**Manual meat mixer for small sausage makers**

**Who and why**
- Butchers, farm shops and hunters who blend mince, salt, spice and water by hand in cold rooms, often without a power socket.
- Kneading 25 kg by hand is slow, uneven and painfully cold.

**What it must do**
- Blend a 25 kg batch evenly in about 5 minutes, up to four batches a day. The meat is minced, thawed and boneless.
- Hold at least 35 litres to the brim.
- One person turns it with one hand, pushing with no more than 100 N. Stiff mince resists with up to 55 N m at the mixing shaft.
- Take liquid while covered. Fingers must not reach moving parts through any opening in the cover (EN ISO 13857).

**Where it stands**
- On a steel bench, not clamped; the user's free hand may steady it. It must level out 5 mm of unevenness.
- At least 50 mm free under the handle at its lowest point, for knuckles.
- Stored in a shelf bay 700 mm long, 420 mm deep and 550 mm high.
- One person lifts it: 22 kg at most, empty.

**Cleaning and environment**
- 2 to 25 °C, salt, fat, and hot water with detergent after every use.
- The mixing parts come out without tools.
- No juice may leak on to the bench.
- Food-contact materials to Regulation (EC) 1935/2004.

**Business**
- 1,500 a year.
- Factory cost aim: €350.
- The maker is a stainless kitchen-equipment workshop. The tooling budget covers one small dedicated tool, and there is no press for large parts.

The designer's answer:

**What 25 kg of mince asks for**

At about 1.05 kg per litre the batch fills 24 litres. The brim volume of 35 litres leaves room for the meat to be lifted and turned over.

The hand gives 100 N and the meat takes 55 N m. I design the drive for 75 N m at the mixing shaft, which covers a shove of 114 N (75 / (3·0.22)). The other loads are the batch, taken as 350 N, and a sideways push at the handle that tries to tip the machine.

**A trough, not a bowl**

An upright bowl 380 mm across and 309 mm deep holds 35 litres and fits the bay. Its shaft stands upright, though, so the drive sits either over the opening or under a seal in the floor. A horizontal trough takes a plain crank at one end and leaves the top open.

The trough is 360 mm long and 320 mm wide inside, with a half-round bottom and walls that rise 215.5 mm above the shaft axis. It holds (π·160²/2 + 320·215.5)·360 = 39.3 litres. A full batch stands about 80 mm above the axis, so the upper paddles show about half their length.

**Getting 55 N m from one hand**

A crank straight on the mixing shaft needs a radius of 550 mm. The axis lies 232 mm above the bench, so the 50 mm of knuckle room allows only about 165 mm. Gears are needed. At a radius of 220 mm, 2 : 1 gives 44 N m and 3 : 1 gives 66 N m, so I take 3 : 1.

The pinion sits above the wheel. Beside it, the crank's axis would stay at 232 mm and the grip would strike the bench. Above it, the axis rises to 300 mm and the grip clears the bench by 300 − 220 − 16 = 64 mm.

Module 2 with 17 and 51 teeth puts the centres 68 mm apart. The tooth force is 75 N m / 51 mm = 1,470 N. On an 18 mm face that bends the pinion's teeth at about 136 MPa (1,470 / (18·2·0.30)). Both gears are C45 steel; the teeth still have to be specified as induction-hardened. The pinion shaft is nickel plated because its end stands out in the wet.

**A rotor that lifts out past its own seals**

The shaft runs below the meat's surface, so open bearing slots would leak. A shaft through both walls seals well, but then every paddle must be unbolted before it can be drawn.

I split the shaft instead. A short drive stub stays in its bearing, and a short idle stub pulls out by hand. The rotor between them is a 32 mm bar with a socket at one end and an open fork at the other. With two wing screws undone and the idle stub drawn, the rotor slides 5.5 mm off a pilot and lifts off the drive stub's tongue.

The tongue is 11.6 mm thick in a 12 mm fork, so the rotor can rock a little. An idle bearing 1 mm out of line tilts it by only 0.17° over 337 mm.

**Paddles that follow a round trough**

Four paddles stand on alternate sides of the bar, skewed by 30°. The two halves have opposite hands, so their end thrusts cancel, and the meat moves toward the middle or the ends according to the direction of cranking. Their outer edges are arcs of 620 mm radius, which hold the gap to the trough between about 4.3 and 5 mm.

If one paddle takes the whole 75 N m, its root, 47 by 8 mm, sees about 150 MPa in bending (75 / cos 30° · 126 / 142 = 77 N m, over 501 mm³), and an estimated 165 MPa with twist. Type 304 stainless yields at 205 MPa. Weld fatigue is still to be worked out.

Two fins on one long wall keep the meat from turning as one lump. They reach in only 45 mm, to spare the thin wall.

**Sheet, bar and one mould**

A drawn tub needs a large press tool, which the maker can neither buy nor run. The trough is therefore laser-cut 304 sheet: a rolled U of 1.2 mm between two folded end plates, 2 mm at the idle end and 2.5 mm at the drive end, which carries the gear forces. The lid is 1.2 mm as well. Making wrap and lid 2 mm would add about 3.2 kg and use up nearly all the mass allowance. A separate stand would add sheet, cutting and welding, which the €350 aim speaks against, so each end plate also forms its own legs and foot flange.

Bearing bosses, stubs and cover sleeves are turned 304. The seats in bosses and sleeves are bored after welding, since weld heat pulls a finished bore out of true. Both gear seats are bored in one clamping, which sets the 68 mm. Fins, paddles and crank arm are laser cut and tumbled. The one dedicated tool goes to the polypropylene grip.

**Bought parts**

- Three stainless 6204 bearings with rubber seals.
- Two springless food-grade FKM lip seals, flush with the tub walls.
- Two flanged bronze bushes, oil-soaked, for the outer ends of the two gear shafts.
- Four M12 levelling feet, three M6 wing screws, and the key, circlip and fasteners.

**Order of assembly**

1. Weld the bosses to the end plates, bore the seats and shoot on the cover studs.
2. Weld the fins into the wrap, then the wrap between the plates with a mandrel through the bosses. Passivate.
3. Fit the feet, then press in the seals and bearings.
4. Push the drive stub in from inside the tub. Add key, wheel and circlip, then the pinion shaft.
5. Slide the cover on. Its bushes find the shafts, and four nuts clamp it.
6. Fit the crank, the rotor, the idle stub and the wing screws. Lay the lid on.

**Check against the brief**

- Volume: met, 39.3 ≥ 35 litres.
- Effort: met, 66 N m from 100 N against 55 N m, which leaves 11 N m for small losses in gears, bushes and seals.
- Bay: met, 606 × 366 × 473 mm with the crank hanging, in 700 × 420 × 550 mm.
- Mass: about 18.6 kg by estimate, under the 22 kg limit; to be weighed.
- Knuckle room: met, 64 ≥ 50 mm.
- Levelling: met, 8 ≥ 5 mm.
- Liquid while covered: met, two slots 190 mm long.
- Fingers: met as drawn. The lid's slots are 8 mm wide, which calls for 20 mm of distance; the paddles stay 60 mm below. A wider slot would need 80 mm, so 8 mm must be the upper limit.
- Removal without tools: met, two wing screws and a stub.
- Cold, salt and hot washing: not shown. The feet's zinc-plated studs and nuts would rust and must be stainless; the rest needs a wash test.
- Even blend in 5 minutes, four batches a day, and no leaks: to be tested.
- Food contact: grades chosen for it; declarations and tests to follow.
- Cost: not costed; 1,500 a year must be priced against €350. Folded sheet, repeated bearings and bushes, and a single mould serve it.

Weak spots, still open:

- A push near the top of the stroke tips with up to 55 N m. A full batch holds it down with 62 N m ((18.6 + 25)·9.81·0.144), but below about 20 kg of meat the free hand must steady the machine.
- Nothing limits the torque. Parts begin to yield at roughly 95 N m, or 145 N on the grip. A shear pin in the crank must be added before release.
- A frozen lump jammed against a fin would dent the wall; the manual must forbid frozen meat.
- A band about 17 mm wide at each fin is not swept directly.
- Two wing screws sit in the meat and need brushing.
- The gear cover has no gasket. It drains, but must be wiped, not dunked.
- The lid is held only by its weight, and nothing stops the crank when it is off, so a paddle can crush a hand against a fin or the wall. The front wall therefore carries a warning to take the crank off before reaching in, which the cutting laser engraves 0.2 mm deep in the flat sheet. It protects only those who heed it. A catch that stops the crank with the lid off is still to be designed.

design.py (build123d, millimetres) builds the pieces and their assembly, and ends with product, the parts list, where each made piece names the folder of its shop programs. Its other words: bodies: what moves as one, the first standing still; joins: how the copies of a body hold; joints: a tree, each at 0 in the pose drawn; holds_by: the pair that keeps a setting, or hand, or load; loose: taken away before the rest moves; flexible: thin and springy; couples: gears, screws, belts and cables; order: each copy with the way it comes from, and how far; show: about six seconds of the product at work; carries: the load of its use; yearly: how many are made in a year; spec: the ratings, loads, sizes and flows of such a product.

FILE: design.py
"""Hand-cranked meat mixer, 40 litres: a welded stainless trough, a four-paddle rotor and a 3 : 1 spur drive."""

import math

from build123d import *



# Tub
TUB_L, TUB_R = 360, 160  # inside
AXIS_Z = 232  # rotor axis above the bench
RIM_H = 215.5  # top of the rim above the axis
RIM_L, RIM_W, RIM_CORNER = 392, 360, 6  # over the rim flanges
WRAP, LID_T, IDLE_T = 1.2, 1.2, 2  # wrap, lid and idle end plate. Every bend has a radius of one thickness
DRIVE_T = 2.5  # the drive end plate bears the gears' forces
TUB_W = 2 * (TUB_R + WRAP)
IDLE_X, WALL_X = TUB_L / 2 + IDLE_T, TUB_L / 2 + DRIVE_T  # outer faces of the end plates
JOGGLE_Z, LEG_X = 64, 173  # the legs step inward at 45 degrees, to this outer face
TOE_X, TOE_CORNER = 197, 8  # edge of the foot flange
FIN_X, FIN_Z, FIN_H = 92, 305, 64  # two fins, welded inside the front wall
FIN_L, FIN_T, FIN_CORNER = 45, 3, 10  # a short reach spares the thin wall
WARNING = {175: "TAKE THE CRANK OFF", 155: "BEFORE REACHING IN"}  # heights above the axis; in the language of the country of sale
WARNING_SIZE, WARNING_DEPTH = 14, 0.2  # laser engraved in the flat sheet

# Feet
FOOT_X, FOOT_Y, FOOT_HOLE = 186, 144, 13
FOOT_D, FOOT_SOLE, FOOT_RIM, FOOT_H = 51, 46, 12, 21  # FOOT_H: up to the foot flange
STUD_D, STUD_L = 12, 30
NUT_AF, NUT_H = 18, 10.8  # ISO 4032 M12
THIN_NUT, FOOT_RECESS = 6, 22  # an ISO 4035 nut under the flange sets the height
FOOT_SEAT = FOOT_H - THIN_NUT  # floor of the recess in the pad

# Lid
LID_L, LID_W, LID_EDGE = 398, 366, 10
LID_NOTCH, LID_CORNER = 8, 6
SLOT_L, SLOT_W, SLOT_Y = 190, 8, 88
KNOB_D, KNOB_H, KNOB_TOP, KNOB_RIM, KNOB_LAND = 35, 24, 24, 20, 1
KNOB_BASE, KNOB_NECK, KNOB_NECK_Z, KNOB_COVE = 16, 9, 8, 9
KNOB_THREAD, KNOB_DRILL = 9, 12  # depths
M5, M5_HOLE, M5_CORE, M6 = 5, 5.5, 4.2, 6

# Bearings and seals
JOURNAL, BEARING_D, BEARING_W = 20, 47, 14  # a 6204-2RS, on a g6 journal
BEARING_SEAT = BEARING_D - 0.03  # P7, a press fit
INNER_RING, OUTER_RING = 28.6, 40.5  # the bearing's rubber seals lie between these
SEAL_D, SEAL_W = 40, 7  # H8 seat for the shaft seals 20 x 40 x 7 and 28 x 40 x 7, whose faces lie flush in the tub's walls
LIP_GRIP, CASE_GRIP = 0.4, 0.3  # a seal's lip is smaller than the stub, its rubber case larger than the seat
BOSS_D, BOSS_L, BOSS_BEAD = 52, 21, 1.5
BOSS_SPIGOT, BOSS_POCKET, BOSS_FLOOR = 48, 32, 3.5  # the spigot goes through the end plate; the pinion's boss is blind
HEAD_X, BOSS_X = IDLE_X + BOSS_L, WALL_X + BOSS_L  # outer faces of the bearings, idle end and drive end
HEAD_D, HEAD_L = 23, 7  # of the idle stub
HEAD_GAP = 1  # the idle stub floats in its bearing, so that the tub may come out longer or shorter
BREAK = 0.5  # chamfer on turned edges
FIT, SLIP, FLAT_PLAY = 0.02, 0.05, 0.2  # taken off a journal, the idle stub's nose, and a square or pilot

# Rotor: with both wing screws undone and the idle stub drawn, it slides off the drive stub's pilot and lifts off its tongue
SHAFT_D, SOCKET_X, FORK_X = 32, 172, 162  # solid bar; its idle end and its drive end, from the tub's middle
SOCKET_D, SOCKET_L, SOCKET_MOUTH = 15, 36, 18
NOSE_X, NOSE_D, NOSE_L = 138, 8, 6  # pointed tip of the idle stub, which lifts the rotor into line
CONE_X, CONE_D, CONE_L = 174, 17.5, 3  # its lead-in for the seal
FORK_W, FORK_L = 12, 18
STUB_D, STUB_SHOULDER = 28, 25.6  # drive stub: in the seal, and against the bearing
TONGUE_PLAY, TONGUE_GAP = 0.4, 1  # off its flats, and to the fork's floor: the rotor rocks on the pilot, so the idle bearing may lie out of line
TONGUE_X, TONGUE_L, TONGUE_FLAT, TONGUE_ROOT = FORK_X - FORK_L + TONGUE_GAP, 19, 23, 1
PILOT_D, PILOT_L, PILOT_TIP, PILOT_HOLE = 10, 6, 7, 6  # it centres the fork and carries the rotor's drive end
LEAD = 30  # angle of the lead-ins
LOCK_X, LOCK_SEAT, LOCK_FLAT = 153, 14.5, 20  # wing screws: place, height and length of their seat
TONGUE_HOLE, NOSE_HOLE = 7, 9  # the screws tighten on the shaft alone, and stand free in these holes
WING_L = 20  # DIN 316 wing screw M6
ROTOR_R, SKEW, BLADE = 155, 30, 8
ROOT_R, ROOT_W, GROOVE_W = 11, 48, BLADE + 0.2  # one paddle alone bears the rotor's whole torque
MID_X, MID_SPAN, MID_HEAD, MID_NECK = 40, 96, 26, 22
END_X, END_SPAN, END_HEEL, END_TIP, END_KNEE = 116, 78, 15.5, 22, 70
PADDLE_CORNER = 5
EDGE_R = ROTOR_R / math.sin(math.radians(SKEW)) ** 2  # a skew edge of this radius follows the trough
# Place, turn and hand of the skew: the two on one side are of opposite hand, so that their thrusts work against each other
PADDLES = [(-END_X, 180, 1), (-MID_X, 0, 1), (MID_X, 180, -1), (END_X, 0, -1)]

# Gears
MODULE, PINION_TEETH, WHEEL_TEETH, PRESSURE = 2, 17, 51, 20
BACKLASH = 0.1  # off the teeth of each gear
CENTRES = MODULE * (PINION_TEETH + WHEEL_TEETH) / 2
INPUT_Z = AXIS_Z + CENTRES
COLLAR_D, COLLAR_L = 30, 2  # on the wheel, against the bearing's inner ring
WHEEL_X = BOSS_X + COLLAR_L
WHEEL_W, WHEEL_L, WHEEL_HUB = 18, 26, 40
WEB_HOLES, WEB_HOLE, WEB_R = 8, 18, 34  # lightening holes
KEY_B, KEY_H, KEY_L, KEY_SHAFT, KEY_HUB = 6, 6, 25, 3.5, 2.8  # DIN 6885 key and keyway depths
KEY_X = WHEEL_X + (WHEEL_L - COLLAR_L) / 2
CLIP_GROOVE, CLIP_SLOT = 19, 1.3  # groove for a DIN 471 circlip 20 x 1.2
PINION_W, PINION_PLAY, SHOULDER_D = WHEEL_W + 2, 1, 26
SQUARE, SQUARE_TIP, SQUARE_LEAD = 16, 14, 4  # for the crank: across flats; the cone that leads it on
NECK_D, NECK_W, NECK_R = 12, 8, 1  # groove for the crank's wing screw
WHEEL_FILLET, FILLET = 2, 0.6

# Gear cover: its bushes find its place on the two shafts, then four nuts clamp its brim to the end plate
COVER_W, COVER_H, COVER_D, COVER_T = 124, 180, 58, 2
COVER_BRIM, BRIM_CORNER = 22, 5
COVER_SEAM, COVER_RELIEF = COVER_T + 0.3, 3 * COVER_T
COVER_Z = AXIS_Z + (COVER_H - COVER_W) / 2  # its middle
COVER_X = WALL_X + COVER_D  # its outer face
BRIM_STUD, BRIM_SLOT_L, BRIM_SLOT_W = 12, 10, 9  # the studs stand this far from the walls, loose in their slots
DRAIN_D, DRAIN_Z = 6, 12  # in the lower wall, from the end plate
BRIM_STUDS = [Rot(0, 0, 90 * k) * Pos(size / 2 + BRIM_STUD, 0) for k, size in enumerate(2 * [COVER_H, COVER_W])]
WELD_STUD_L, WELD_STUD_FOOT, WELD_STUD_NECK = 12, 7.5, 2  # ISO 13918 PT M6
COVER_NUT_AF, COVER_NUT_H, COVER_NUT_D = 10, 6, 14.2  # DIN 6923 M6
BUSH_D, BUSH_L, BUSH_FLANGE, BUSH_T, BUSH_CHAMFER = 26, 15, 32, 3, 0.6  # H7 seat for a flanged sintered bronze bush 20 x 26 x 15
BUSH_PLAY = 0.08  # taken off a journal that runs in a bush
SLEEVE_X, SLEEVE_L, SLEEVE_D, SLEEVE_SPIGOT = 237.5, 13.5, 38, 34
SLEEVE_PLACES = [(z - COVER_Z, 0) for z in (INPUT_Z, AXIS_Z)]
END_PLAY, WELD_PLAY = 0.5, 0.2  # along a shaft, and round a spigot that is welded in

# Crank; it hangs straight down
CRANK_R = 220
HUB_X, HUB_D, HUB_L, HUB_SPIGOT, HUB_SCREW = 252, 34, 28, 30, 16
ARM_T, ARM_EYE, ARM_W = 8, 46, 28
CRANK_X = HUB_X + HUB_L  # outer face of hub and arm; the arm passes the cover with room for a finger
BOLT_D, BOLT_L, BOLT_HEAD, BOLT_HOLE = 10, 120, 16, 10.5  # ISO 4762 M10
BOLT_NUT, LOCK_NUT, BOLT_TIP = 8.4, 11.4, 2  # heights of its two nuts, and thread to spare
BOLT_X = CRANK_X - ARM_T - LOCK_NUT - BOLT_TIP + BOLT_L  # under its head
GRIP_X = CRANK_X + BOLT_NUT + END_PLAY
GRIP_L, GRIP_ROOT, GRIP_NECK, GRIP_FLARE, GRIP_BEAD = 106, 22, 27, 32, 12
GRIP_WALL, GRIP_HOLE, GRIP_MOUTH, GRIP_RIBS, GRIP_RIB, GRIP_PLAY, DRAFT = 3, 11, 25, 6, 1.2, 0.4, 0.5

UP = (Align.CENTER, Align.CENTER, Align.MIN)
DOWN = (Align.CENTER, Align.CENTER, Align.MAX)


def turned(profile):
    """A solid about z, from corners (diameter, z) or, if rounded, (diameter, z, radius)."""
    with BuildPart() as part:
        with BuildSketch(Plane.XZ) as half:
            Polygon(*[(d / 2, z) for d, z, *_ in profile], align=None)
            for d, z, radius in [corner for corner in profile if len(corner) == 3]:
                fillet(half.vertices().sort_by_distance((d / 2, z, 0))[0], radius)
        revolve(axis=Axis.Z)
    return part.part


def make_tub_wrap():
    mid, top, bend = TUB_R + WRAP / 2, RIM_H - WRAP / 2, 1.5 * WRAP
    with BuildPart() as wrap:
        with BuildSketch(Plane.YZ):
            with BuildLine():
                for side in (-1, 1):
                    FilletPolyline((side * mid, 0), (side * mid, top), (side * RIM_W / 2, top), radius=bend)
                ThreePointArc((-mid, 0), (0, -mid), (mid, 0))
            trace(line_width=WRAP)
        extrude(amount=TUB_L / 2, both=True)
        with BuildSketch(Plane.XY.offset(RIM_H)):  # the flanges run on beside those of the end plates
            RectangleRounded(RIM_L, RIM_W, RIM_CORNER)
            Rectangle(RIM_L, TUB_W + 2 * WRAP, mode=Mode.SUBTRACT)
        extrude(amount=-WRAP)
        with BuildSketch(Plane.XZ.offset(TUB_W / 2)):  # outside of the front wall
            for z, line in WARNING.items():
                with Locations((0, z)):
                    Text(line, WARNING_SIZE)
        extrude(amount=WARNING_DEPTH, both=True, mode=Mode.SUBTRACT)
    return wrap.part


def end_plate_line(t):
    """Middle line of an end plate from rim to toe: outward from its inner face, and up from the axis."""
    mid, top, sole = t / 2, RIM_H - t / 2, FOOT_H + t / 2 - AXIS_Z
    knee, step = JOGGLE_Z - AXIS_Z, TUB_L / 2 + t - LEG_X
    return [((RIM_L - TUB_L) / 2, top), (mid, top), (mid, knee), (mid - step, knee - step), (mid - step, sole), (TOE_X - TUB_L / 2, sole)]


def end_plate(t, bosses):
    """bosses: their heights above the rotor's axis."""
    with BuildPart() as plate:
        with BuildSketch(Plane.XZ):
            with BuildLine():
                FilletPolyline(*end_plate_line(t), radius=1.5 * t)
            trace(line_width=t)
        extrude(amount=TUB_W / 2, both=True)
        fillet(plate.edges().filter_by(Axis.Z).filter_by_position(Axis.Z, -AXIS_Z, 0).group_by(Axis.X)[-1], TOE_CORNER)
        with Locations(*[Plane.YZ * Pos(0, z) for z in bosses]):
            Hole((BOSS_SPIGOT + WELD_PLAY) / 2)
        with Locations((FOOT_X - TUB_L / 2, 0, FOOT_H - AXIS_Z)), GridLocations(0, 2 * FOOT_Y, 1, 2):
            Hole(FOOT_HOLE / 2, t)
    return plate.part


def make_idle_end_plate():
    return end_plate(IDLE_T, [0])


def make_drive_end_plate():
    return end_plate(DRIVE_T, [0, CENTRES])


def make_fin():
    with BuildPart() as fin:
        with BuildSketch() as outline:
            Rectangle(FIN_L, FIN_H, align=(Align.MIN, Align.CENTER))
            fillet(outline.vertices().group_by(Axis.X)[-1], FIN_CORNER)
        extrude(amount=FIN_T)
    return fin.part


def tray_line(across, depth, t, brim=0):
    """Middle line of one side of a tray, from its top fold outward."""
    mid = (across - t) / 2
    return [(mid, -t / 2), *([(mid, t / 2 - depth), (across / 2 + brim, t / 2 - depth)] if brim else [(mid, -depth)])]


def tray(length, width, depth, notch, t, brim=0):
    """A sheet with its top on z = 0 and four edges folded down, notched at the corners."""
    with BuildPart() as part:
        for plane, across, along in ((Plane.XZ, length, width), (Plane.YZ, width, length)):
            side = tray_line(across, depth, t, brim)
            with BuildSketch(plane):
                with BuildLine():
                    FilletPolyline(*[(-x, z) for x, z in side[::-1]], *side, radius=1.5 * t)
                trace(line_width=t)
            extrude(amount=along / 2 - notch, both=True)
    return part.part


def make_lid():
    with BuildPart() as lid:
        add(tray(LID_L, LID_W, LID_EDGE, LID_NOTCH, LID_T))
        fillet([e for e in lid.edges().group_by(Axis.Z)[0] if e.length < 2 * LID_T], LID_CORNER)
        with BuildSketch():
            with GridLocations(0, 2 * SLOT_Y, 1, 2):
                SlotOverall(SLOT_L, SLOT_W)
            Circle(M5_HOLE / 2)
        extrude(amount=-LID_T, mode=Mode.SUBTRACT)
    return lid.part


def knob_line():
    """The knob's outside as (radius, z), from base to top."""
    neck, rim = (KNOB_NECK / 2, KNOB_NECK_Z), (KNOB_D / 2, KNOB_RIM)
    with BuildLine() as line:
        foot = Line((KNOB_BASE / 2, 0), (KNOB_BASE / 2, KNOB_LAND))
        TangentArc(neck, foot @ 1, tangent=(0, -1))
        cove = JernArc(neck, (0, 1), KNOB_COVE, -65)
        Polyline(cove @ 1, rim, (KNOB_D / 2, KNOB_RIM + KNOB_LAND))
        RadiusArc((KNOB_D / 2, KNOB_RIM + KNOB_LAND), (KNOB_TOP / 2, KNOB_H), -KNOB_D / 2)
    return line.wire()


def make_knob():
    with BuildPart() as knob:
        with BuildSketch(Plane.XZ):
            with BuildLine():
                add(knob_line())
                Polyline((KNOB_TOP / 2, KNOB_H), (0, KNOB_H), (0, 0), (KNOB_BASE / 2, 0))
            make_face()
        revolve(axis=Axis.Z)
        Cylinder(M5 / 2, KNOB_THREAD, align=UP, mode=Mode.SUBTRACT)
        Cylinder(M5_CORE / 2, KNOB_DRILL, align=UP, mode=Mode.SUBTRACT)
    return knob.part


def boss_outside():
    """The lip at its root is fused into the outer bead; a second bead, dressed smooth, shuts the joint round the spigot inside the tub."""
    lip = BOSS_D + 2 * BOSS_BEAD
    return [(BOSS_D - 2 * BREAK, BOSS_L), (BOSS_D, BOSS_L - BREAK), (BOSS_D, BOSS_BEAD + BREAK), (lip, BREAK), (lip, 0), (BOSS_SPIGOT, 0), (BOSS_SPIGOT, -DRIVE_T)]


def boss_inside(blind=False):
    """The seats are bored after the boss is welded to its plate."""
    step = BOSS_L - BEARING_W
    behind = [(BOSS_POCKET, step - 4), (BOSS_POCKET, BOSS_FLOOR - DRIVE_T)] if blind else [(SEAL_D, step - 1), (SEAL_D, -DRIVE_T)]
    return [(BEARING_SEAT + 2 * BREAK, BOSS_L), (BEARING_SEAT, BOSS_L - BREAK), (BEARING_SEAT, step), (SEAL_D + BREAK, step), *behind]


def make_bearing_boss():
    """In the thinner idle plate its spigot stands 0.5 proud and feeds the inner bead."""
    return turned(boss_outside() + boss_inside()[::-1])


def make_pinion_boss():
    return turned([*boss_outside(), (0, -DRIVE_T), (0, BOSS_FLOOR - DRIVE_T), *boss_inside(blind=True)[::-1]])


def make_paddle_shaft():
    """A round socket at the idle end, an open fork at the drive end, which rocks on the stub's tongue; skew grooves jig the paddles."""
    with BuildPart() as shaft:
        with BuildSketch(Plane.YZ.offset(-SOCKET_X)):
            Circle(SHAFT_D / 2)
        extrude(amount=SOCKET_X + FORK_X)
        chamfer(shaft.edges().filter_by(GeomType.CIRCLE), BREAK)
        idle_end, drive_end = shaft.faces().filter_by(Plane.YZ).sort_by(Axis.X)
        with Locations(idle_end):
            CounterSinkHole(SOCKET_D / 2, SOCKET_MOUTH / 2, SOCKET_L, 2 * LEAD)
        with Locations(drive_end):
            Hole(PILOT_D / 2, FORK_L + PILOT_HOLE)
        with Locations((FORK_X - FORK_L / 2, 0, 0)):
            Box(FORK_L, FORK_W, SHAFT_D, mode=Mode.SUBTRACT)
        for x, turn, hand in PADDLES:
            with Locations(Rot(turn, 0, 0) * Pos(x, 0, ROOT_R) * Rot(0, 0, hand * SKEW)):
                Box(2 * ROOT_W, GROOVE_W, SHAFT_D, align=UP, mode=Mode.SUBTRACT)
        with Locations(*[Pos(i * LOCK_X, LOCK_SEAT) * Rot(-90, 0, 0) for i in (-1, 1)]):
            Box(LOCK_FLAT, SHAFT_D, SHAFT_D, align=UP, mode=Mode.SUBTRACT)
            Hole(M6 / 2, LOCK_SEAT)
    return shaft.part


def edge_height(u):
    """Height of a paddle's outer edge at u from its root."""
    return ROTOR_R - EDGE_R + math.sqrt(EDGE_R**2 - u**2)


def make_middle_paddle():
    with BuildPart() as paddle:
        with BuildSketch() as outline:
            with Locations((0, ROTOR_R - EDGE_R)):
                Circle(EDGE_R)
                Circle(EDGE_R - MID_HEAD, mode=Mode.SUBTRACT)
            Rectangle(MID_SPAN, ROTOR_R + 1, align=UP[1:], mode=Mode.INTERSECT)
            neck = ROTOR_R - MID_HEAD / 2
            Polygon((-ROOT_W / 2, ROOT_R), (ROOT_W / 2, ROOT_R), (MID_NECK / 2, neck), (-MID_NECK / 2, neck), align=None)
            fillet([v for v in outline.vertices() if v.Y > ROTOR_R / 2], PADDLE_CORNER)
        extrude(amount=BLADE / 2, both=True)
    return paddle.part


def make_end_paddle():
    """It stands clear of fork and socket, and its tip reaches over them to the end wall."""
    heel, tip, root = -END_HEEL, END_SPAN - END_HEEL, ROOT_W / 2
    with BuildPart() as paddle:
        with BuildSketch() as outline:
            with BuildLine():
                edge = RadiusArc((heel, edge_height(heel)), (tip, edge_height(tip)), EDGE_R)
                Polyline(edge @ 1, (tip, edge_height(tip) - END_TIP), (root, END_KNEE), (root, ROOT_R), (-root, ROOT_R), (heel, END_KNEE), edge @ 0)
            make_face()
            fillet([v for v in outline.vertices() if v.Y > ROOT_R + 1], PADDLE_CORNER)
        extrude(amount=BLADE / 2, both=True)
    return paddle.part


def idle_stub_profile():
    """The stubs are drawn along z, with z = 0 at the tub's middle."""
    head, end = HEAD_X + HEAD_GAP, HEAD_X + HEAD_L
    return [
        (NOSE_D, NOSE_X), (SOCKET_D - SLIP, NOSE_X + NOSE_L), (SOCKET_D - SLIP, CONE_X), (CONE_D, CONE_X), (JOURNAL - FIT, CONE_X + CONE_L),
        (JOURNAL - FIT, head), (HEAD_D, head), (HEAD_D, end - BREAK), (HEAD_D - 2 * BREAK, end)]


def make_idle_stub():
    profile = idle_stub_profile()
    with BuildPart() as stub:
        add(turned([(0, NOSE_X), *profile, (0, profile[-1][1])]))
        with Locations(Pos(0, 0, LOCK_X) * Rot(90, 0, 0)):
            Hole(NOSE_HOLE / 2)
    return stub.part


def drive_stub_profile():
    """Pilot, tongue and seal track; a cone that opens the seal's lip; a seat for bearing and wheel; past the circlip, the bush's journal."""
    tip, shoulder, clip, end = TONGUE_X - PILOT_L, BOSS_X - BEARING_W, WHEEL_X + WHEEL_L, SLEEVE_X + SLEEVE_L
    return [
        (PILOT_TIP, tip), (PILOT_D - FLAT_PLAY, tip + 2), (PILOT_D - FLAT_PLAY, TONGUE_X), (STUB_D - 2 * BREAK, TONGUE_X), (STUB_D, TONGUE_X + BREAK),
        (STUB_D, shoulder - CONE_L), (STUB_SHOULDER, shoulder), (JOURNAL - FIT, shoulder, FILLET), (JOURNAL - FIT, clip),
        (JOURNAL - BUSH_PLAY, clip + CLIP_SLOT), (JOURNAL - BUSH_PLAY, end - 2), (JOURNAL - BUSH_PLAY - 2, end)]


def tongue_outline():
    """Two driving flats, which run out in lead-ins for the fork."""
    x, y = TONGUE_FLAT / 2, (FORK_W - TONGUE_PLAY) / 2
    point = x + y / math.tan(math.radians(LEAD))
    return [(point, 0), (x, y), (-x, y), (-point, 0), (-x, -y), (x, -y)]


def square_outline():
    half = (SQUARE - FLAT_PLAY) / 2
    return [(half, half), (-half, half), (-half, -half), (half, -half)]


def flats(outline, start, length, root=0):
    """What is milled away round a driving square or tongue."""
    with BuildPart() as waste:
        with BuildSketch(Plane.XY.offset(start)):
            Circle(SHAFT_D)
            Polygon(*outline, align=None, mode=Mode.SUBTRACT)
        extrude(amount=length)
        if root:
            fillet(waste.edges().group_by(Axis.Z)[-1].filter_by(GeomType.LINE), root)
    return waste.part


def make_drive_stub():
    """It goes in from inside the tub and stays there: shoulder, wheel and circlip hold it on its bearing."""
    profile = drive_stub_profile()
    with BuildPart() as stub:
        add(turned([(0, profile[0][1]), *profile, (0, profile[-1][1])]))
        add(flats(tongue_outline(), TONGUE_X, TONGUE_L, TONGUE_ROOT), mode=Mode.SUBTRACT)
        with BuildSketch(Plane.XY.offset(WHEEL_X + WHEEL_L)):
            Circle(JOURNAL / 2)
            Circle(CLIP_GROOVE / 2, mode=Mode.SUBTRACT)
        extrude(amount=CLIP_SLOT, mode=Mode.SUBTRACT)
        with BuildSketch(Plane.YZ.offset(JOURNAL / 2 - KEY_SHAFT)):
            with Locations((0, KEY_X)):
                SlotOverall(KEY_L, KEY_B, rotation=90)
        extrude(amount=KEY_H, mode=Mode.SUBTRACT)
        with Locations(Pos(0, 0, LOCK_X) * Rot(90, 0, 0)):
            Hole(TONGUE_HOLE / 2)
    return stub.part


def gear_outline(teeth):
    """Involute teeth, the first on +x."""
    pitch, angle = MODULE * teeth / 2, math.radians(PRESSURE)
    base, root, tip = pitch * math.cos(angle), pitch - 1.25 * MODULE, pitch + MODULE
    start = max(base, root)

    def flank(r, side):
        slope = math.acos(min(base / r, 1))
        half = (math.pi * MODULE / 2 - BACKLASH) / (2 * pitch) + math.tan(angle) - angle - math.tan(slope) + slope
        return r * math.cos(half), side * r * math.sin(half)

    with BuildSketch() as tooth:
        with BuildLine():
            for side in (-1, 1):
                Spline(*[flank(start + (tip - start) * (k / 5) ** 1.5, side) for k in range(6)])
            RadiusArc(flank(tip, 1), flank(tip, -1), tip)
            Polyline(flank(start, -1), flank(root - 1, -1), flank(root - 1, 1), flank(start, 1))
        make_face()
    with BuildSketch() as gear:
        Circle(root)
        with PolarLocations(0, teeth):
            add(tooth.sketch)
    return gear.sketch


def wheel_hub(d):
    """From the hub's end out along the wheel's face to diameter d."""
    return [(WHEEL_HUB - 2 * BREAK, WHEEL_L), (WHEEL_HUB, WHEEL_L - BREAK), (WHEEL_HUB, WHEEL_W, WHEEL_FILLET), (d, WHEEL_W)]

def make_gear_wheel():
    with BuildPart() as wheel:
        extrude(gear_outline(WHEEL_TEETH), WHEEL_W)
        add(turned([(0, -COLLAR_L), (0, WHEEL_L), *wheel_hub(2 * WHEEL_HUB), (2 * WHEEL_HUB, 0), (COLLAR_D, 0), (COLLAR_D, -COLLAR_L)]))
        with BuildSketch():
            Circle(JOURNAL / 2)
            Rectangle(JOURNAL / 2 + KEY_HUB, KEY_B, align=(Align.MIN, Align.CENTER))
            with PolarLocations(WEB_R, WEB_HOLES, 180 / WEB_HOLES):
                Circle(WEB_HOLE / 2)
        extrude(amount=WHEEL_L, both=True, mode=Mode.SUBTRACT)
        with Locations((0, 0, -COLLAR_L)):
            Cone(JOURNAL / 2 + FILLET, JOURNAL / 2, FILLET, align=UP, mode=Mode.SUBTRACT)
    return wheel.part


def pinion_profile(teeth_d):
    """Drawn along z like the stubs; teeth_d is the diameter over the toothed length."""
    start, teeth, thrust, end = BOSS_X - BEARING_W, WHEEL_X - 1, SLEEVE_X - BUSH_T - PINION_PLAY, CRANK_X
    return [
        (JOURNAL - FIT - 2 * BREAK, start), (JOURNAL - FIT, start + BREAK), (JOURNAL - FIT, BOSS_X, FILLET), (SHOULDER_D, BOSS_X), (SHOULDER_D, teeth, FILLET),
        (teeth_d, teeth), (teeth_d, teeth + PINION_W), (SHOULDER_D, teeth + PINION_W, FILLET), (SHOULDER_D, thrust),
        (JOURNAL - BUSH_PLAY, thrust, FILLET), (JOURNAL - BUSH_PLAY, end - SQUARE_LEAD), (SQUARE_TIP, end)]


def make_pinion_shaft():
    profile = pinion_profile(SHOULDER_D + 2)
    with BuildPart() as pinion:
        add(turned([(0, profile[0][1]), *profile, (0, profile[-1][1])]))
        with BuildSketch(Plane.XY.offset(WHEEL_X - 1)):
            add(gear_outline(PINION_TEETH))
        extrude(amount=PINION_W)
        add(flats(square_outline(), HUB_X, HUB_L), mode=Mode.SUBTRACT)
        near, far = CRANK_X - HUB_SCREW - NECK_W / 2, CRANK_X - HUB_SCREW + NECK_W / 2
        add(turned([(NECK_D, near, NECK_R), (SHOULDER_D, near), (SHOULDER_D, far), (NECK_D, far, NECK_R)]), mode=Mode.SUBTRACT)
    return pinion.part


def make_gear_cover():
    """A box that carries the outer bushes of both shafts; it stays on when the tub is washed."""
    with BuildPart() as cover:
        add(tray(COVER_H, COVER_W, COVER_D, 2 * COVER_T, COVER_T, COVER_BRIM))
        upright = cover.edges().filter_by(Axis.Z)
        fillet([e for axis in (Axis.X, Axis.Y) for side in (0, -1) for e in upright.group_by(axis)[side]], BRIM_CORNER)
        with BuildSketch(Plane.XY.offset(COVER_RELIEF - COVER_D)):  # the four corners and their reliefs are welded shut; drawn as folded
            Rectangle(COVER_H, COVER_W - 2 * COVER_SEAM)
            Rectangle(COVER_H - 2 * COVER_SEAM, COVER_W)
            Rectangle(COVER_H - 2 * COVER_T, COVER_W - 2 * COVER_T, mode=Mode.SUBTRACT)
        extrude(amount=COVER_D - 2 * COVER_RELIEF)
        with Locations(*SLEEVE_PLACES):
            Hole((SLEEVE_SPIGOT + WELD_PLAY) / 2)
        with BuildSketch(Plane.XY.offset(-COVER_D)):
            with Locations(*BRIM_STUDS):
                SlotOverall(BRIM_SLOT_L, BRIM_SLOT_W)
        extrude(amount=COVER_T, mode=Mode.SUBTRACT)
        with Locations(Pos(-COVER_H / 2, 0, DRAIN_Z - COVER_D) * Rot(0, -90, 0)):
            Hole(DRAIN_D / 2, COVER_T)
    return cover.part


def sleeve_outside():
    shoulder = COVER_X - SLEEVE_X
    return [(SLEEVE_SPIGOT - 2 * BREAK, 0), (SLEEVE_SPIGOT, BREAK), (SLEEVE_SPIGOT, shoulder), (SLEEVE_D, shoulder), (SLEEVE_D, SLEEVE_L)]


def sleeve_inside():
    return [(BUSH_D + 2 * BREAK, 0), (BUSH_D, BREAK), (BUSH_D, SLEEVE_L)]


def make_cover_sleeve():
    return turned(sleeve_outside() + sleeve_inside()[::-1])


def hub_outside():
    return [(HUB_SPIGOT - 2 * BREAK, 0), (HUB_SPIGOT, BREAK), (HUB_SPIGOT, ARM_T), (HUB_D, ARM_T), (HUB_D, HUB_L - 1), (HUB_D - 2, HUB_L)]


def make_crank_hub():
    """The square drives the pinion shaft; the wing screw bears in its groove."""
    with BuildPart() as hub:
        add(turned([(0, 0), *hub_outside(), (0, HUB_L)]))
        Box(SQUARE, SQUARE, HUB_L, align=UP, mode=Mode.SUBTRACT)
        with Locations(Pos(HUB_D / 2, 0, HUB_SCREW) * Rot(0, 90, 0)):
            Hole(M6 / 2, HUB_D / 2)
    return hub.part


def make_crank_arm():
    with BuildPart() as arm:
        with BuildSketch() as outline:
            SlotCenterPoint((CRANK_R / 2, 0), (CRANK_R, 0), ARM_W)
            Circle(ARM_EYE / 2)
            fillet(outline.vertices().filter_by_position(Axis.X, 1, ARM_EYE / 2 - 1), ARM_W / 2)
        extrude(amount=ARM_T)
        Hole((HUB_SPIGOT + WELD_PLAY) / 2)
        with Locations((CRANK_R, 0)):
            Hole(BOLT_HOLE / 2)
    return arm.part


def grip_body():
    """The grip before it is cored: a cone that ends in a bead."""
    crest = GRIP_L - GRIP_BEAD / 2
    with BuildPart() as body:
        with BuildSketch(Plane.XZ):
            with BuildLine():
                cone = Polyline((0, GRIP_L), (0, 0), (GRIP_ROOT / 2, 0), (GRIP_NECK / 2, GRIP_L - GRIP_BEAD))
                TangentArc((GRIP_FLARE / 2, crest), cone @ 1, tangent=(-0.03, -1))
                end = TangentArc((GRIP_FLARE / 2, crest), (GRIP_NECK / 2, GRIP_L), tangent=(-0.03, 1))
                Line(end @ 1, (0, GRIP_L))
            make_face()
        revolve(axis=Axis.Z)
    return body.part


def grip_hollow():
    """The grip's inside. Its ribs run on the bolt's plain shank near the root, and on its head."""
    seat, taper = BOLT_X - END_PLAY - GRIP_X, 2 * math.tan(math.radians(DRAFT))
    shank, head, neck = BOLT_D + GRIP_PLAY, BOLT_HEAD + GRIP_PLAY, GRIP_NECK - 2 * GRIP_WALL
    cone = [(GRIP_WALL, GRIP_ROOT - 2 * GRIP_WALL), (seat, neck)]  # height and bore
    bead = [(seat, neck), (GRIP_L - GRIP_BEAD / 2 - 1, GRIP_MOUTH - 0.2), (GRIP_L, GRIP_MOUTH)]
    with BuildPart() as hollow:
        for stage, inside in ((cone, shank), (bead, head)):
            for z, bore in stage:
                with BuildSketch(Plane.XY.offset(z)) as section:
                    Circle(bore / 2)
                    with PolarLocations(bore / 2, GRIP_RIBS):
                        Rectangle(bore / 2, GRIP_RIB + taper * (GRIP_L - z), mode=Mode.SUBTRACT)
                    Circle((inside + taper * (z - stage[0][0])) / 2)
                    fillet(section.vertices().group_by(lambda v: round(math.hypot(v.X, v.Y), 2))[-1], FILLET)
            loft(ruled=True)
    return hollow.part


def make_grip():
    with BuildPart() as grip:
        add(grip_body())
        add(grip_hollow(), mode=Mode.SUBTRACT)
        Cylinder(GRIP_HOLE / 2, GRIP_WALL, align=UP, mode=Mode.SUBTRACT)
    return grip.part




def ring(bore, outside, start, end):
    return turned([(bore, start), (outside, start), (outside, end), (bore, end)])


def make_outer_ring():
    return ring(OUTER_RING, BEARING_D, 0, BEARING_W)


def make_bearing_seals():
    return ring(INNER_RING + 0.2, OUTER_RING, 0.5, BEARING_W - 0.5)


def make_inner_ring():
    with BuildPart() as inner:
        add(ring(JOURNAL, INNER_RING, 0, BEARING_W))
        chamfer(inner.edges().filter_by(GeomType.CIRCLE).group_by(SortBy.RADIUS)[0], FILLET)
    return inner.part


def make_lip_seal(d):
    """No spring; the shallow groove behind its lip lies open to the tub, where a brush reaches it."""
    case = [(SEAL_D - 1, 0), (SEAL_D + CASE_GRIP, 0.7), (SEAL_D + CASE_GRIP, SEAL_W - 0.7), (SEAL_D - 0.5, SEAL_W), (SEAL_D - 3, SEAL_W), (SEAL_D - 4, 4)]
    lip = [(d + 4, 4), (d + 2, SEAL_W - 0.5), (d + 0.5, SEAL_W - 0.5), (d - LIP_GRIP, SEAL_W - 1.5), (d + 2, 2.5), (d + 2, 0)]
    return turned(case + lip)


def make_bush():
    with BuildPart() as bush:
        add([ring(JOURNAL, BUSH_D, BUSH_T - BUSH_L, 0), ring(JOURNAL, BUSH_FLANGE, 0, BUSH_T)])
        rims = bush.edges().filter_by(GeomType.CIRCLE).group_by(Axis.Z)
        chamfer(rims[0] + rims[-1], BUSH_CHAMFER)
    return bush.part


def make_foot_pad():
    with BuildPart() as pad:
        add(turned([(0, 0), (FOOT_SOLE, 0), (FOOT_D - 2, FOOT_RIM - 2), (FOOT_D, FOOT_RIM - 2), (FOOT_D, FOOT_RIM), (FOOT_D - 12, FOOT_RIM + 3.5),
                    (FOOT_RECESS, FOOT_RIM + 5.5), (FOOT_RECESS, FOOT_SEAT), (0, FOOT_SEAT)]))
        fillet(pad.edges().sort_by(Axis.Z)[0], 1.5)
        add(make_foot_stud(), mode=Mode.SUBTRACT)
    return pad.part


def make_foot_stud():
    head, top = FOOT_SEAT / 2, FOOT_SEAT + STUD_L
    return turned([(0, head), (FOOT_RECESS, head), (FOOT_RECESS, FOOT_SEAT), (STUD_D, FOOT_SEAT), (STUD_D, top - 1), (STUD_D - 2, top), (0, top)])


def make_nut(d, flats, height):
    with BuildPart() as nut:
        with BuildSketch():
            RegularPolygon(flats / 2, 6, major_radius=False, rotation=30)
        extrude(amount=height)
        add(turned([(d, 0), (flats, 0), (flats + 4, 1.2), (flats + 4, height - 1.2), (flats, height), (d, height)]), mode=Mode.INTERSECT)
    return nut.part


def make_lock_nut():
    with BuildPart() as nut:
        add(make_nut(BOLT_D, BOLT_HEAD, BOLT_NUT))
        add(turned([(BOLT_D, BOLT_NUT), (BOLT_HEAD - 1, BOLT_NUT), (BOLT_HEAD - 1, LOCK_NUT, 1), (BOLT_D, LOCK_NUT)]))
    return nut.part


def make_cover_nut():
    with BuildPart() as nut:
        add(make_nut(M6, COVER_NUT_AF, COVER_NUT_H))
        add(turned([(M6, 0), (COVER_NUT_D, 0), (COVER_NUT_D, 1.1), (COVER_NUT_AF - 1, 2.2), (M6, 2.2)]))
    return nut.part


def make_cover_stud():
    foot = [(0, 0), (WELD_STUD_FOOT, 0), (WELD_STUD_FOOT, 1), (M6 - 0.7, 1), (M6 - 0.7, WELD_STUD_NECK)]
    return turned([*foot, (M6, WELD_STUD_NECK), (M6, WELD_STUD_L - BREAK), (M6 - 2 * BREAK, WELD_STUD_L), (0, WELD_STUD_L)])


def make_screw(d, length, head, height, socket, crown):
    with BuildPart() as screw:
        Cylinder(head / 2, height, align=UP)
        fillet(screw.edges().sort_by(Axis.Z)[-1], crown)
        Cylinder(d / 2, length, align=DOWN)
        with BuildSketch(Plane.XY.offset(height)):
            RegularPolygon(socket / 2, 6, major_radius=False)
        extrude(amount=-height / 2, mode=Mode.SUBTRACT)
    return screw.part


def make_wing_screw():
    with BuildPart() as screw:
        add(turned([(0, -WING_L), (M6 - 1, -WING_L), (M6, 0.5 - WING_L), (M6, 0), (13, 0), (11, 8), (0, 8)]))
        for side in (-1, 1):
            with BuildSketch(Plane.YZ):
                with Locations((side * 11, 11.5)):
                    Circle(5.5)
                with Locations((side * 3, 4.5)):
                    Rectangle(3, 5.5)
                make_hull()
            extrude(amount=1.5, both=True)
    return screw.part


def make_key():
    with BuildPart() as key:
        with BuildSketch():
            SlotOverall(KEY_L, KEY_B)
        extrude(amount=KEY_H)
    return key.part


EXTERNAL_CIRCLIP_T = 1.2  # ring thickness
EXTERNAL_CIRCLIP_LUG = 4  # height of the lugs, across the ring
EXTERNAL_CIRCLIP_B = 2.6  # ring's width opposite the gap
EXTERNAL_CIRCLIP_HOLE = 2  # plier holes
EXTERNAL_CIRCLIP_WIDE = 4  # width of a lug, along the ring
EXTERNAL_CIRCLIP_GAP = 3.6  # gap between the lugs, fitted


def make_external_circlip_ring():
    inner = CLIP_GROOVE / 2  # it sits on the groove's floor
    across = EXTERNAL_CIRCLIP_GAP / 2 + EXTERNAL_CIRCLIP_WIDE / 2  # from the middle to a plier hole
    with BuildPart() as ring:
        with BuildSketch() as flat:
            with Locations((0, 0.2 * EXTERNAL_CIRCLIP_B)):
                Circle(inner + 0.8 * EXTERNAL_CIRCLIP_B)  # off centre: the ring thins towards its lugs
            with Locations((-across, -0.6 * inner), (across, -0.6 * inner)):
                Rectangle(EXTERNAL_CIRCLIP_WIDE, inner + EXTERNAL_CIRCLIP_LUG, align=(Align.CENTER, Align.MAX))
            Circle(inner + EXTERNAL_CIRCLIP_LUG, mode=Mode.INTERSECT)
            Circle(inner, mode=Mode.SUBTRACT)
            Rectangle(EXTERNAL_CIRCLIP_GAP, inner + 2 * EXTERNAL_CIRCLIP_LUG, align=(Align.CENTER, Align.MAX), mode=Mode.SUBTRACT)
            fillet(flat.vertices(), 0.15 * EXTERNAL_CIRCLIP_B)
            down = math.sqrt((inner + EXTERNAL_CIRCLIP_LUG - EXTERNAL_CIRCLIP_HOLE) ** 2 - across**2)
            with Locations((-across, -down), (across, -down)):
                Circle(EXTERNAL_CIRCLIP_HOLE / 2, mode=Mode.SUBTRACT)  # for the pliers
        extrude(amount=EXTERNAL_CIRCLIP_T)
    return ring.part


def along(x, z=AXIS_Z):
    """Lays a piece's z along the shaft, outward from x, with its own x upward."""
    return Plane((x, 0, z), x_dir=(0, 0, 1), z_dir=(1, 0, 0)).location


if __name__ == "__main__":
    axis, lid_z = Pos(0, 0, AXIS_Z), AXIS_Z + RIM_H + LID_T
    idle_end = Rot(0, 0, 180)
    seats = [idle_end * along(IDLE_X), along(WALL_X), along(WALL_X, INPUT_Z)]
    feet = [Pos(i * FOOT_X, j * FOOT_Y) for i in (-1, 1) for j in (-1, 1)]
    studs = [along(WALL_X, COVER_Z) * place for place in BRIM_STUDS]
    sleeves = [along(SLEEVE_X, COVER_Z) * Pos(place) for place in SLEEVE_PLACES]
    paddles = [axis * Rot(turn, 0, 0) * Pos(x, 0, 0) * Rot(0, 0, hand * SKEW + 180 * (x < 0)) * Rot(90, 0, 0) for x, turn, hand in PADDLES]
    grip_z = INPUT_Z - CRANK_R
    fin, boss, sleeve, bush = make_fin(), make_bearing_boss(), make_cover_sleeve(), make_bush()
    middle_paddle, end_paddle = make_middle_paddle(), make_end_paddle()
    pad, stud, nut, thin_nut = make_foot_pad(), make_foot_stud(), make_nut(STUD_D, NUT_AF, NUT_H), make_nut(STUD_D, NUT_AF, THIN_NUT)
    outer_ring, bearing_seals, inner_ring = make_outer_ring(), make_bearing_seals(), make_inner_ring()
    wing_screw, cover_stud, cover_nut = make_wing_screw(), make_cover_stud(), make_cover_nut()
    assembly = Compound(children=[
        axis * make_tub_wrap(),  # Tub wrap-1
        idle_end * Pos(TUB_L / 2, 0, AXIS_Z) * make_idle_end_plate(),  # Idle end plate-1
        Pos(TUB_L / 2, 0, AXIS_Z) * make_drive_end_plate(),  # Drive end plate-1
        *[Plane.YZ * Pos(-TUB_R, FIN_Z, i * FIN_X - FIN_T / 2) * fin for i in (-1, 1)],  # Fin
        *[seat * boss for seat in seats[:2]],  # Bearing boss
        seats[2] * make_pinion_boss(),  # Pinion boss-1
        *[place * cover_stud for place in studs],  # Cover stud
        *[foot * pad for foot in feet],  # Foot pad
        *[foot * stud for foot in feet],  # Foot stud
        *[foot * Pos(0, 0, FOOT_SEAT) * thin_nut for foot in feet],  # Levelling nut
        *[foot * Pos(0, 0, FOOT_H + t) * nut for foot, t in zip(feet, (IDLE_T, IDLE_T, DRIVE_T, DRIVE_T))],  # Foot nut
        idle_end * along(TUB_L / 2 + SEAL_W) * Rot(180, 0, 0) * make_lip_seal(JOURNAL),  # Lip seal-1
        along(TUB_L / 2 + SEAL_W) * Rot(180, 0, 0) * make_lip_seal(STUB_D),  # Drive lip seal-1
        *[seat * Pos(0, 0, BOSS_L - BEARING_W) * outer_ring for seat in seats],  # Bearing outer ring
        *[seat * Pos(0, 0, BOSS_L - BEARING_W) * bearing_seals for seat in seats],  # Bearing seals
        *[seat * Pos(0, 0, BOSS_L - BEARING_W) * inner_ring for seat in seats],  # Bearing inner ring
        axis * make_paddle_shaft(),  # Paddle shaft-1
        *[place * middle_paddle for place in paddles[1:3]],  # Middle paddle
        *[place * end_paddle for place in paddles[::3]],  # End paddle
        idle_end * along(0) * make_idle_stub(),  # Idle stub-1
        along(0) * make_drive_stub(),  # Drive stub-1
        *[Pos(i * LOCK_X, LOCK_SEAT, AXIS_Z) * Rot(-90, 0, 0) * wing_screw for i in (-1, 1)],  # Wing screw
        Pos(KEY_X, 0, AXIS_Z + JOURNAL / 2 - KEY_SHAFT) * make_key(),  # Key-1
        along(WHEEL_X) * make_gear_wheel(),  # Gear wheel-1
        along(WHEEL_X + WHEEL_L) * make_external_circlip_ring(),  # Circlip-1
        along(0, INPUT_Z) * make_pinion_shaft(),  # Pinion shaft-1
        along(COVER_X, COVER_Z) * make_gear_cover(),  # Gear cover-1
        *[place * sleeve for place in sleeves],  # Cover sleeve
        *[place * Rot(180, 0, 0) * bush for place in sleeves],  # Bush
        *[place * Pos(0, 0, COVER_T) * cover_nut for place in studs],  # Cover nut
        along(CRANK_X, INPUT_Z) * Rot(180, 0, 0) * make_crank_hub(),  # Crank hub-1
        along(CRANK_X, INPUT_Z) * Rot(0, 180, 0) * make_crank_arm(),  # Crank arm-1
        Pos(CRANK_X - HUB_SCREW, 0, INPUT_Z + NECK_D / 2 + WING_L) * wing_screw,  # Wing screw-3
        along(CRANK_X, grip_z) * make_nut(BOLT_D, BOLT_HEAD, BOLT_NUT),  # Grip nut-1
        along(CRANK_X - ARM_T, grip_z) * Rot(180, 0, 0) * make_lock_nut(),  # Lock nut-1
        along(BOLT_X, grip_z) * make_screw(BOLT_D, BOLT_L, BOLT_HEAD, BOLT_D, 8, 1),  # Grip bolt-1
        along(GRIP_X, grip_z) * make_grip(),  # Grip-1
        Pos(0, 0, lid_z) * make_lid(),  # Lid-1
        Pos(0, 0, lid_z) * make_knob(),  # Knob-1
        Pos(0, 0, lid_z - LID_T) * Rot(180, 0, 0) * make_screw(M5, 8, 9.5, 2.75, 3, 2.2),  # Knob screw-1
    ])


def stainless(folder, finish="stainless steel"):
    return {"folder": folder, "material": "stainless steel 304", "finish": finish}


def copies(name, *numbers):
    return [f"{name}-{n}" for n in numbers]


def put(names, way, travel):
    return {"put": names, "from": way, "travel": travel}


def bearing(n):
    return [f"Bearing {part}-{n}" for part in ("outer ring", "seals", "inner ring")]


X, Y, Z = (1, 0, 0), (0, 1, 0), (0, 0, 1)
_X, _Y, _Z = (-1, 0, 0), (0, -1, 0), (0, 0, -1)
FOUR = (1, 2, 3, 4)
BOSSES = [*copies("Bearing boss", 1, 2), "Pinion boss-1"]
BRUSHED = "brushed stainless steel"
FOOT = "levelling foot M12 x 30, rubber base 51, 150 kg"
BEARING = "deep groove ball bearing 6204-2RS C3, 20 x 47 x 14, stainless"

product = {
    "name": "Hand-cranked meat mixer, 40 litres",
    "yearly": 1500,
    "pieces": {
        "Tub wrap": stainless("tub_wrap", BRUSHED),
        "Idle end plate": stainless("idle_end_plate", BRUSHED),
        "Drive end plate": stainless("drive_end_plate", BRUSHED),
        "Fin": stainless("fin"),
        "Bearing boss": stainless("bearing_boss"),
        "Pinion boss": stainless("pinion_boss"),
        "Paddle shaft": stainless("paddle_shaft"),
        "Middle paddle": stainless("middle_paddle"),
        "End paddle": stainless("end_paddle"),
        "Idle stub": stainless("idle_stub"),
        "Drive stub": stainless("drive_stub"),
        "Gear wheel": {"folder": "gear_wheel", "material": "steel C45", "finish": "blackened steel"},
        "Pinion shaft": {"folder": "pinion_shaft", "material": "steel C45", "finish": "nickel plated steel"},  # its end stands out in the wet
        "Gear cover": stainless("gear_cover", BRUSHED),
        "Cover sleeve": stainless("cover_sleeve"),
        "Crank hub": stainless("crank_hub"),
        "Crank arm": stainless("crank_arm"),
        "Grip": {"folder": "grip", "material": "PP", "finish": "black plastic"},
        "Lid": stainless("lid", BRUSHED),
        "Knob": stainless("knob", "polished stainless steel"),
        "Foot pad": {"bought": FOOT, "material": "rubber", "finish": "black rubber", "grams": 38},
        "Foot stud": {"bought": FOOT, "material": "zinc steel", "finish": "zinc steel", "grams": 44,
                      "threads": [{"male": True, "d": STUD_D, "pitch": 1.75, "from": [0, 0, FOOT_SEAT], "to": [0, 0, FOOT_SEAT + STUD_L]}]},
        "Levelling nut": {"bought": "ISO4035 M12", "finish": "zinc steel"},

        "Foot nut": {"bought": "ISO4032 M12", "finish": "zinc steel"},
        "Lip seal": {"bought": "springless rotary shaft seal 20 x 40 x 7, food-grade FKM", "material": "rubber FKM", "finish": "blue rubber", "grams": 13},
        "Drive lip seal": {"bought": "springless rotary shaft seal 28 x 40 x 7, food-grade FKM", "material": "rubber FKM", "finish": "blue rubber", "grams": 10},
        "Bearing outer ring": {"bought": BEARING, "material": "stainless steel 420", "finish": "bright steel", "grams": 48},
        "Bearing seals": {"bought": BEARING, "material": "rubber NBR", "finish": "black rubber", "grams": 22},
        "Bearing inner ring": {"bought": BEARING, "material": "stainless steel 420", "finish": "bright steel", "grams": 36},
        "Wing screw": {"bought": "wing screw M6 x 20, DIN 316, stainless A2, with nylon locking patch", "material": "stainless steel 304", "finish": "stainless steel", "grams": 14,
                       "threads": [{"male": True, "d": M6, "pitch": 1, "from": [0, 0, -WING_L], "to": [0, 0, 0]}]},
        "Key": {"bought": "parallel key DIN6885 A 6 x 6 x 25, steel C45", "material": "steel C45", "finish": "bright steel", "grams": 7},
        "Circlip": {"bought": "shaft circlip DIN 471 20 x 1.2, groove 19 x 1.3", "material": "spring steel", "finish": "blackened spring steel", "grams": 2, "flexible": True},
        "Bush": {"bought": "flanged sintered bush 20 x 26 x 15, flange 32 x 3", "material": "sintered bronze SINT-A50, oil-soaked", "finish": "bronze", "grams": 27},  # with food-grade oil
        "Cover stud": {"bought": "weld stud M6 x 12, ISO 13918 PT, stainless A2", "material": "stainless steel 304", "finish": "stainless steel", "grams": 2,
                       "threads": [{"male": True, "d": M6, "pitch": 1, "from": [0, 0, WELD_STUD_NECK], "to": [0, 0, WELD_STUD_L]}]},
        "Cover nut": {"bought": "serrated flange nut M6, DIN 6923, stainless A2", "material": "stainless steel 304", "finish": "stainless steel", "grams": 4,
                      "threads": [{"male": False, "d": M6, "pitch": 1, "from": [0, 0, 0], "to": [0, 0, COVER_NUT_H]}]},
        # The stainless screws and nuts are class A2-70
        "Knob screw": {"bought": "ISO7380 M5x8", "material": "stainless steel 304", "finish": "stainless steel"},
        "Grip bolt": {"bought": "ISO4762 M10x120", "material": "stainless steel 304", "finish": "stainless steel"},
        "Grip nut": {"bought": "ISO4032 M10", "material": "stainless steel 304", "finish": "stainless steel"},
        "Lock nut": {"bought": "ISO7040 M10", "material": "stainless steel 304", "finish": "stainless steel"},
    },
    "bodies": {
        "tub": ["Tub wrap-1"],
        "rotor": ["Paddle shaft-1", *copies("Middle paddle", 1, 2), *copies("End paddle", 1, 2), "Idle stub-1", *copies("Wing screw", 1, 2), "Bearing inner ring-1"],
        "wheel": ["Drive stub-1", "Bearing inner ring-2", "Key-1", "Gear wheel-1", "Circlip-1"],
        "crank": ["Pinion shaft-1", "Bearing inner ring-3", "Crank hub-1", "Crank arm-1", "Wing screw-3", "Grip nut-1", "Lock nut-1", "Grip bolt-1"],
        "grip": ["Grip-1"],
        "lid": ["Lid-1", "Knob-1", "Knob screw-1"],
    },
    "joins": [  # the studs are shot on by capacitor discharge, all other welds are TIG; the tub's seams and those round the bosses are continuous
        *[[plate, "Tub wrap-1", "weld"] for plate in ("Idle end plate-1", "Drive end plate-1")],
        *[[fin, "Tub wrap-1", "weld"] for fin in copies("Fin", 1, 2)],
        ["Bearing boss-1", "Idle end plate-1", "weld"],
        *[[piece, "Drive end plate-1", "weld"] for piece in BOSSES[1:] + copies("Cover stud", *FOUR)],
        *[[paddle, "Paddle shaft-1", "weld"] for paddle in copies("Middle paddle", 1, 2) + copies("End paddle", 1, 2)],
        *[[sleeve, "Gear cover-1", "weld"] for sleeve in copies("Cover sleeve", 1, 2)],
        ["Crank hub-1", "Crank arm-1", "weld"],
        ["Lip seal-1", "Bearing boss-1", "press"],
        ["Drive lip seal-1", "Bearing boss-2", "press"],
        *[[f"Bush-{n}", f"Cover sleeve-{n}", "press"] for n in (1, 2)],
        *[[f"Bearing outer ring-{n}", boss, "press"] for n, boss in enumerate(BOSSES, 1)],
    ],
    "joints": [  # each foot can also be set 0 to 8 lower with its two nuts; it stands here as fixed
        {"name": "crank", "type": "hinge", "on": "tub", "moves": "crank", "at": [SLEEVE_X, 0, INPUT_Z], "axis": X, "holds_by": "hand"},
        {"name": "wheel", "type": "hinge", "on": "tub", "moves": "wheel", "at": [WHEEL_X, 0, AXIS_Z], "axis": X},
        {"name": "rotor", "type": "hinge", "on": "tub", "moves": "rotor", "at": [0, 0, AXIS_Z], "axis": X},
        {"name": "grip", "type": "hinge", "on": "crank", "moves": "grip", "at": [GRIP_X, 0, INPUT_Z - CRANK_R], "axis": X},
        {"name": "lid", "type": "slide", "on": "tub", "moves": "lid", "at": [0, 0, AXIS_Z + RIM_H], "axis": Z, "range": [0, 220], "loose": True},  # it lifts right off
    ],
    "couples": [
        {"follows": "wheel", "drive": "crank", "ratio": -PINION_TEETH / WHEEL_TEETH, "between": ["Gear wheel-1", "Pinion shaft-1"]},
        {"follows": "rotor", "drive": "wheel", "ratio": 1, "between": ["Paddle shaft-1", "Drive stub-1"]},  # tongue and fork
    ],
    "order": [  # teeth, stubs and stainless threads get food-grade grease, which is no piece here
        {"group": "idle end", "steps": [{"put": ["Idle end plate-1"]}, put(BOSSES[:1], _X, 30)]},
        {"group": "drive end", "steps": [{"put": ["Drive end plate-1"]}, put(BOSSES[1:], X, 30), put(copies("Cover stud", *FOUR), X, 30)]},
        {"put": ["Tub wrap-1"]},
        put(copies("Fin", 1, 2), Y, 30),
        put(["@idle end"], _X, 40),  # both ends are welded to the wrap with a mandrel through the bored bosses
        put(["@drive end"], X, 40),
        *[{"group": f"foot {n}", "steps": [{"put": [f"Foot stud-{n}", f"Foot pad-{n}"]}, put([f"Levelling nut-{n}"], Z, 35)]} for n in FOUR],
        *[put([f"@foot {n}"], _Z, 40) for n in FOUR],
        *[{"put": copies("Foot nut", *pair), "path": [[0, 0, STUD_L - THIN_NUT - IDLE_T + 0.5], [side * 30, 0, 0]]} for side, pair in ((-1, (1, 2)), (1, (3, 4)))],
        put(["Lip seal-1"], _X, 30),
        put(["Drive lip seal-1"], X, 30),
        put(bearing(1), _X, 20),
        put(bearing(2), X, 20),
        put(bearing(3), X, 20),
        put(["Drive stub-1"], _X, 80),
        put(["Key-1"], Z, 10),
        put(["Gear wheel-1"], X, 55),
        put(["Circlip-1"], X, 25),
        put(["Pinion shaft-1"], X, 50),
        {"group": "cover", "steps": [{"put": ["Gear cover-1"]}, put(copies("Cover sleeve", 1, 2), X, 20), put(copies("Bush", 1, 2), _X, 30)]},
        put(["@cover"], X, 110),
        put(copies("Cover nut", *FOUR), X, 15),
        {"group": "handle", "steps": [{"put": ["Grip bolt-1"]}, put(["Grip-1"], _X, 145), put(["Grip nut-1"], _X, 35)]},
        {"group": "crank", "steps": [{"put": ["Crank arm-1"]}, put(["Crank hub-1"], _X, 20), put(["@handle"], X, 30), put(["Lock nut-1"], _X, 20)]},
        put(["@crank"], X, 40),
        put(["Wing screw-3"], Z, 25),
        # The rotor goes in last and comes out first, by hand, with the gearbox shut
        {"group": "rotor", "steps": [
            {"put": ["Paddle shaft-1"]},
            put(["End paddle-2", "Middle paddle-1"], Z, 20),
            put(["End paddle-1", "Middle paddle-2"], _Z, 20)]},
        {"put": ["@rotor"], "path": [[TONGUE_GAP - PILOT_L - END_PLAY, 0, 0], [0, 0, 400]]},
        put(["Idle stub-1"], _X, 80),
        *[{"put": [screw], "path": [[0, WING_L + 2, 0], [0, 40, 0], [0, 0, 300]]} for screw in copies("Wing screw", 1, 2)],
        {"group": "lid", "steps": [{"put": ["Lid-1"]}, put(["Knob-1"], Z, 10), put(["Knob screw-1"], _Z, 20)]},
        put(["@lid"], Z, 30),
    ],
    "show": [
        {"move": {"lid": 220}, "seconds": 1},
        {"move": {"crank": 1080, "grip": -1080}, "seconds": 4, "steady": True},
        {"move": {"lid": 0}, "seconds": 1},
    ],
    "carries": [{"on": ["Tub wrap-1"], "newtons": 350}],
    "spec": {
        "size": [550, 375, 465],
        "grams": 16000,
        "work": [{"drive": "crank", "by": "arm", "out": "rotor", "travel": 120, "newtons": 55000}],
        "flows": [{"of": "water", "bar": 0, "in": [0, SLOT_Y, AXIS_Z + RIM_H + LID_T / 2], "out": [0, 0, AXIS_Z - TUB_R / 2], "bore": 6}],
        "loads": [{"joint": "crank", "newtons": 100}, *[{"joint": joint, "newton_metres": 75} for joint in ("wheel", "rotor")]],
    },
}
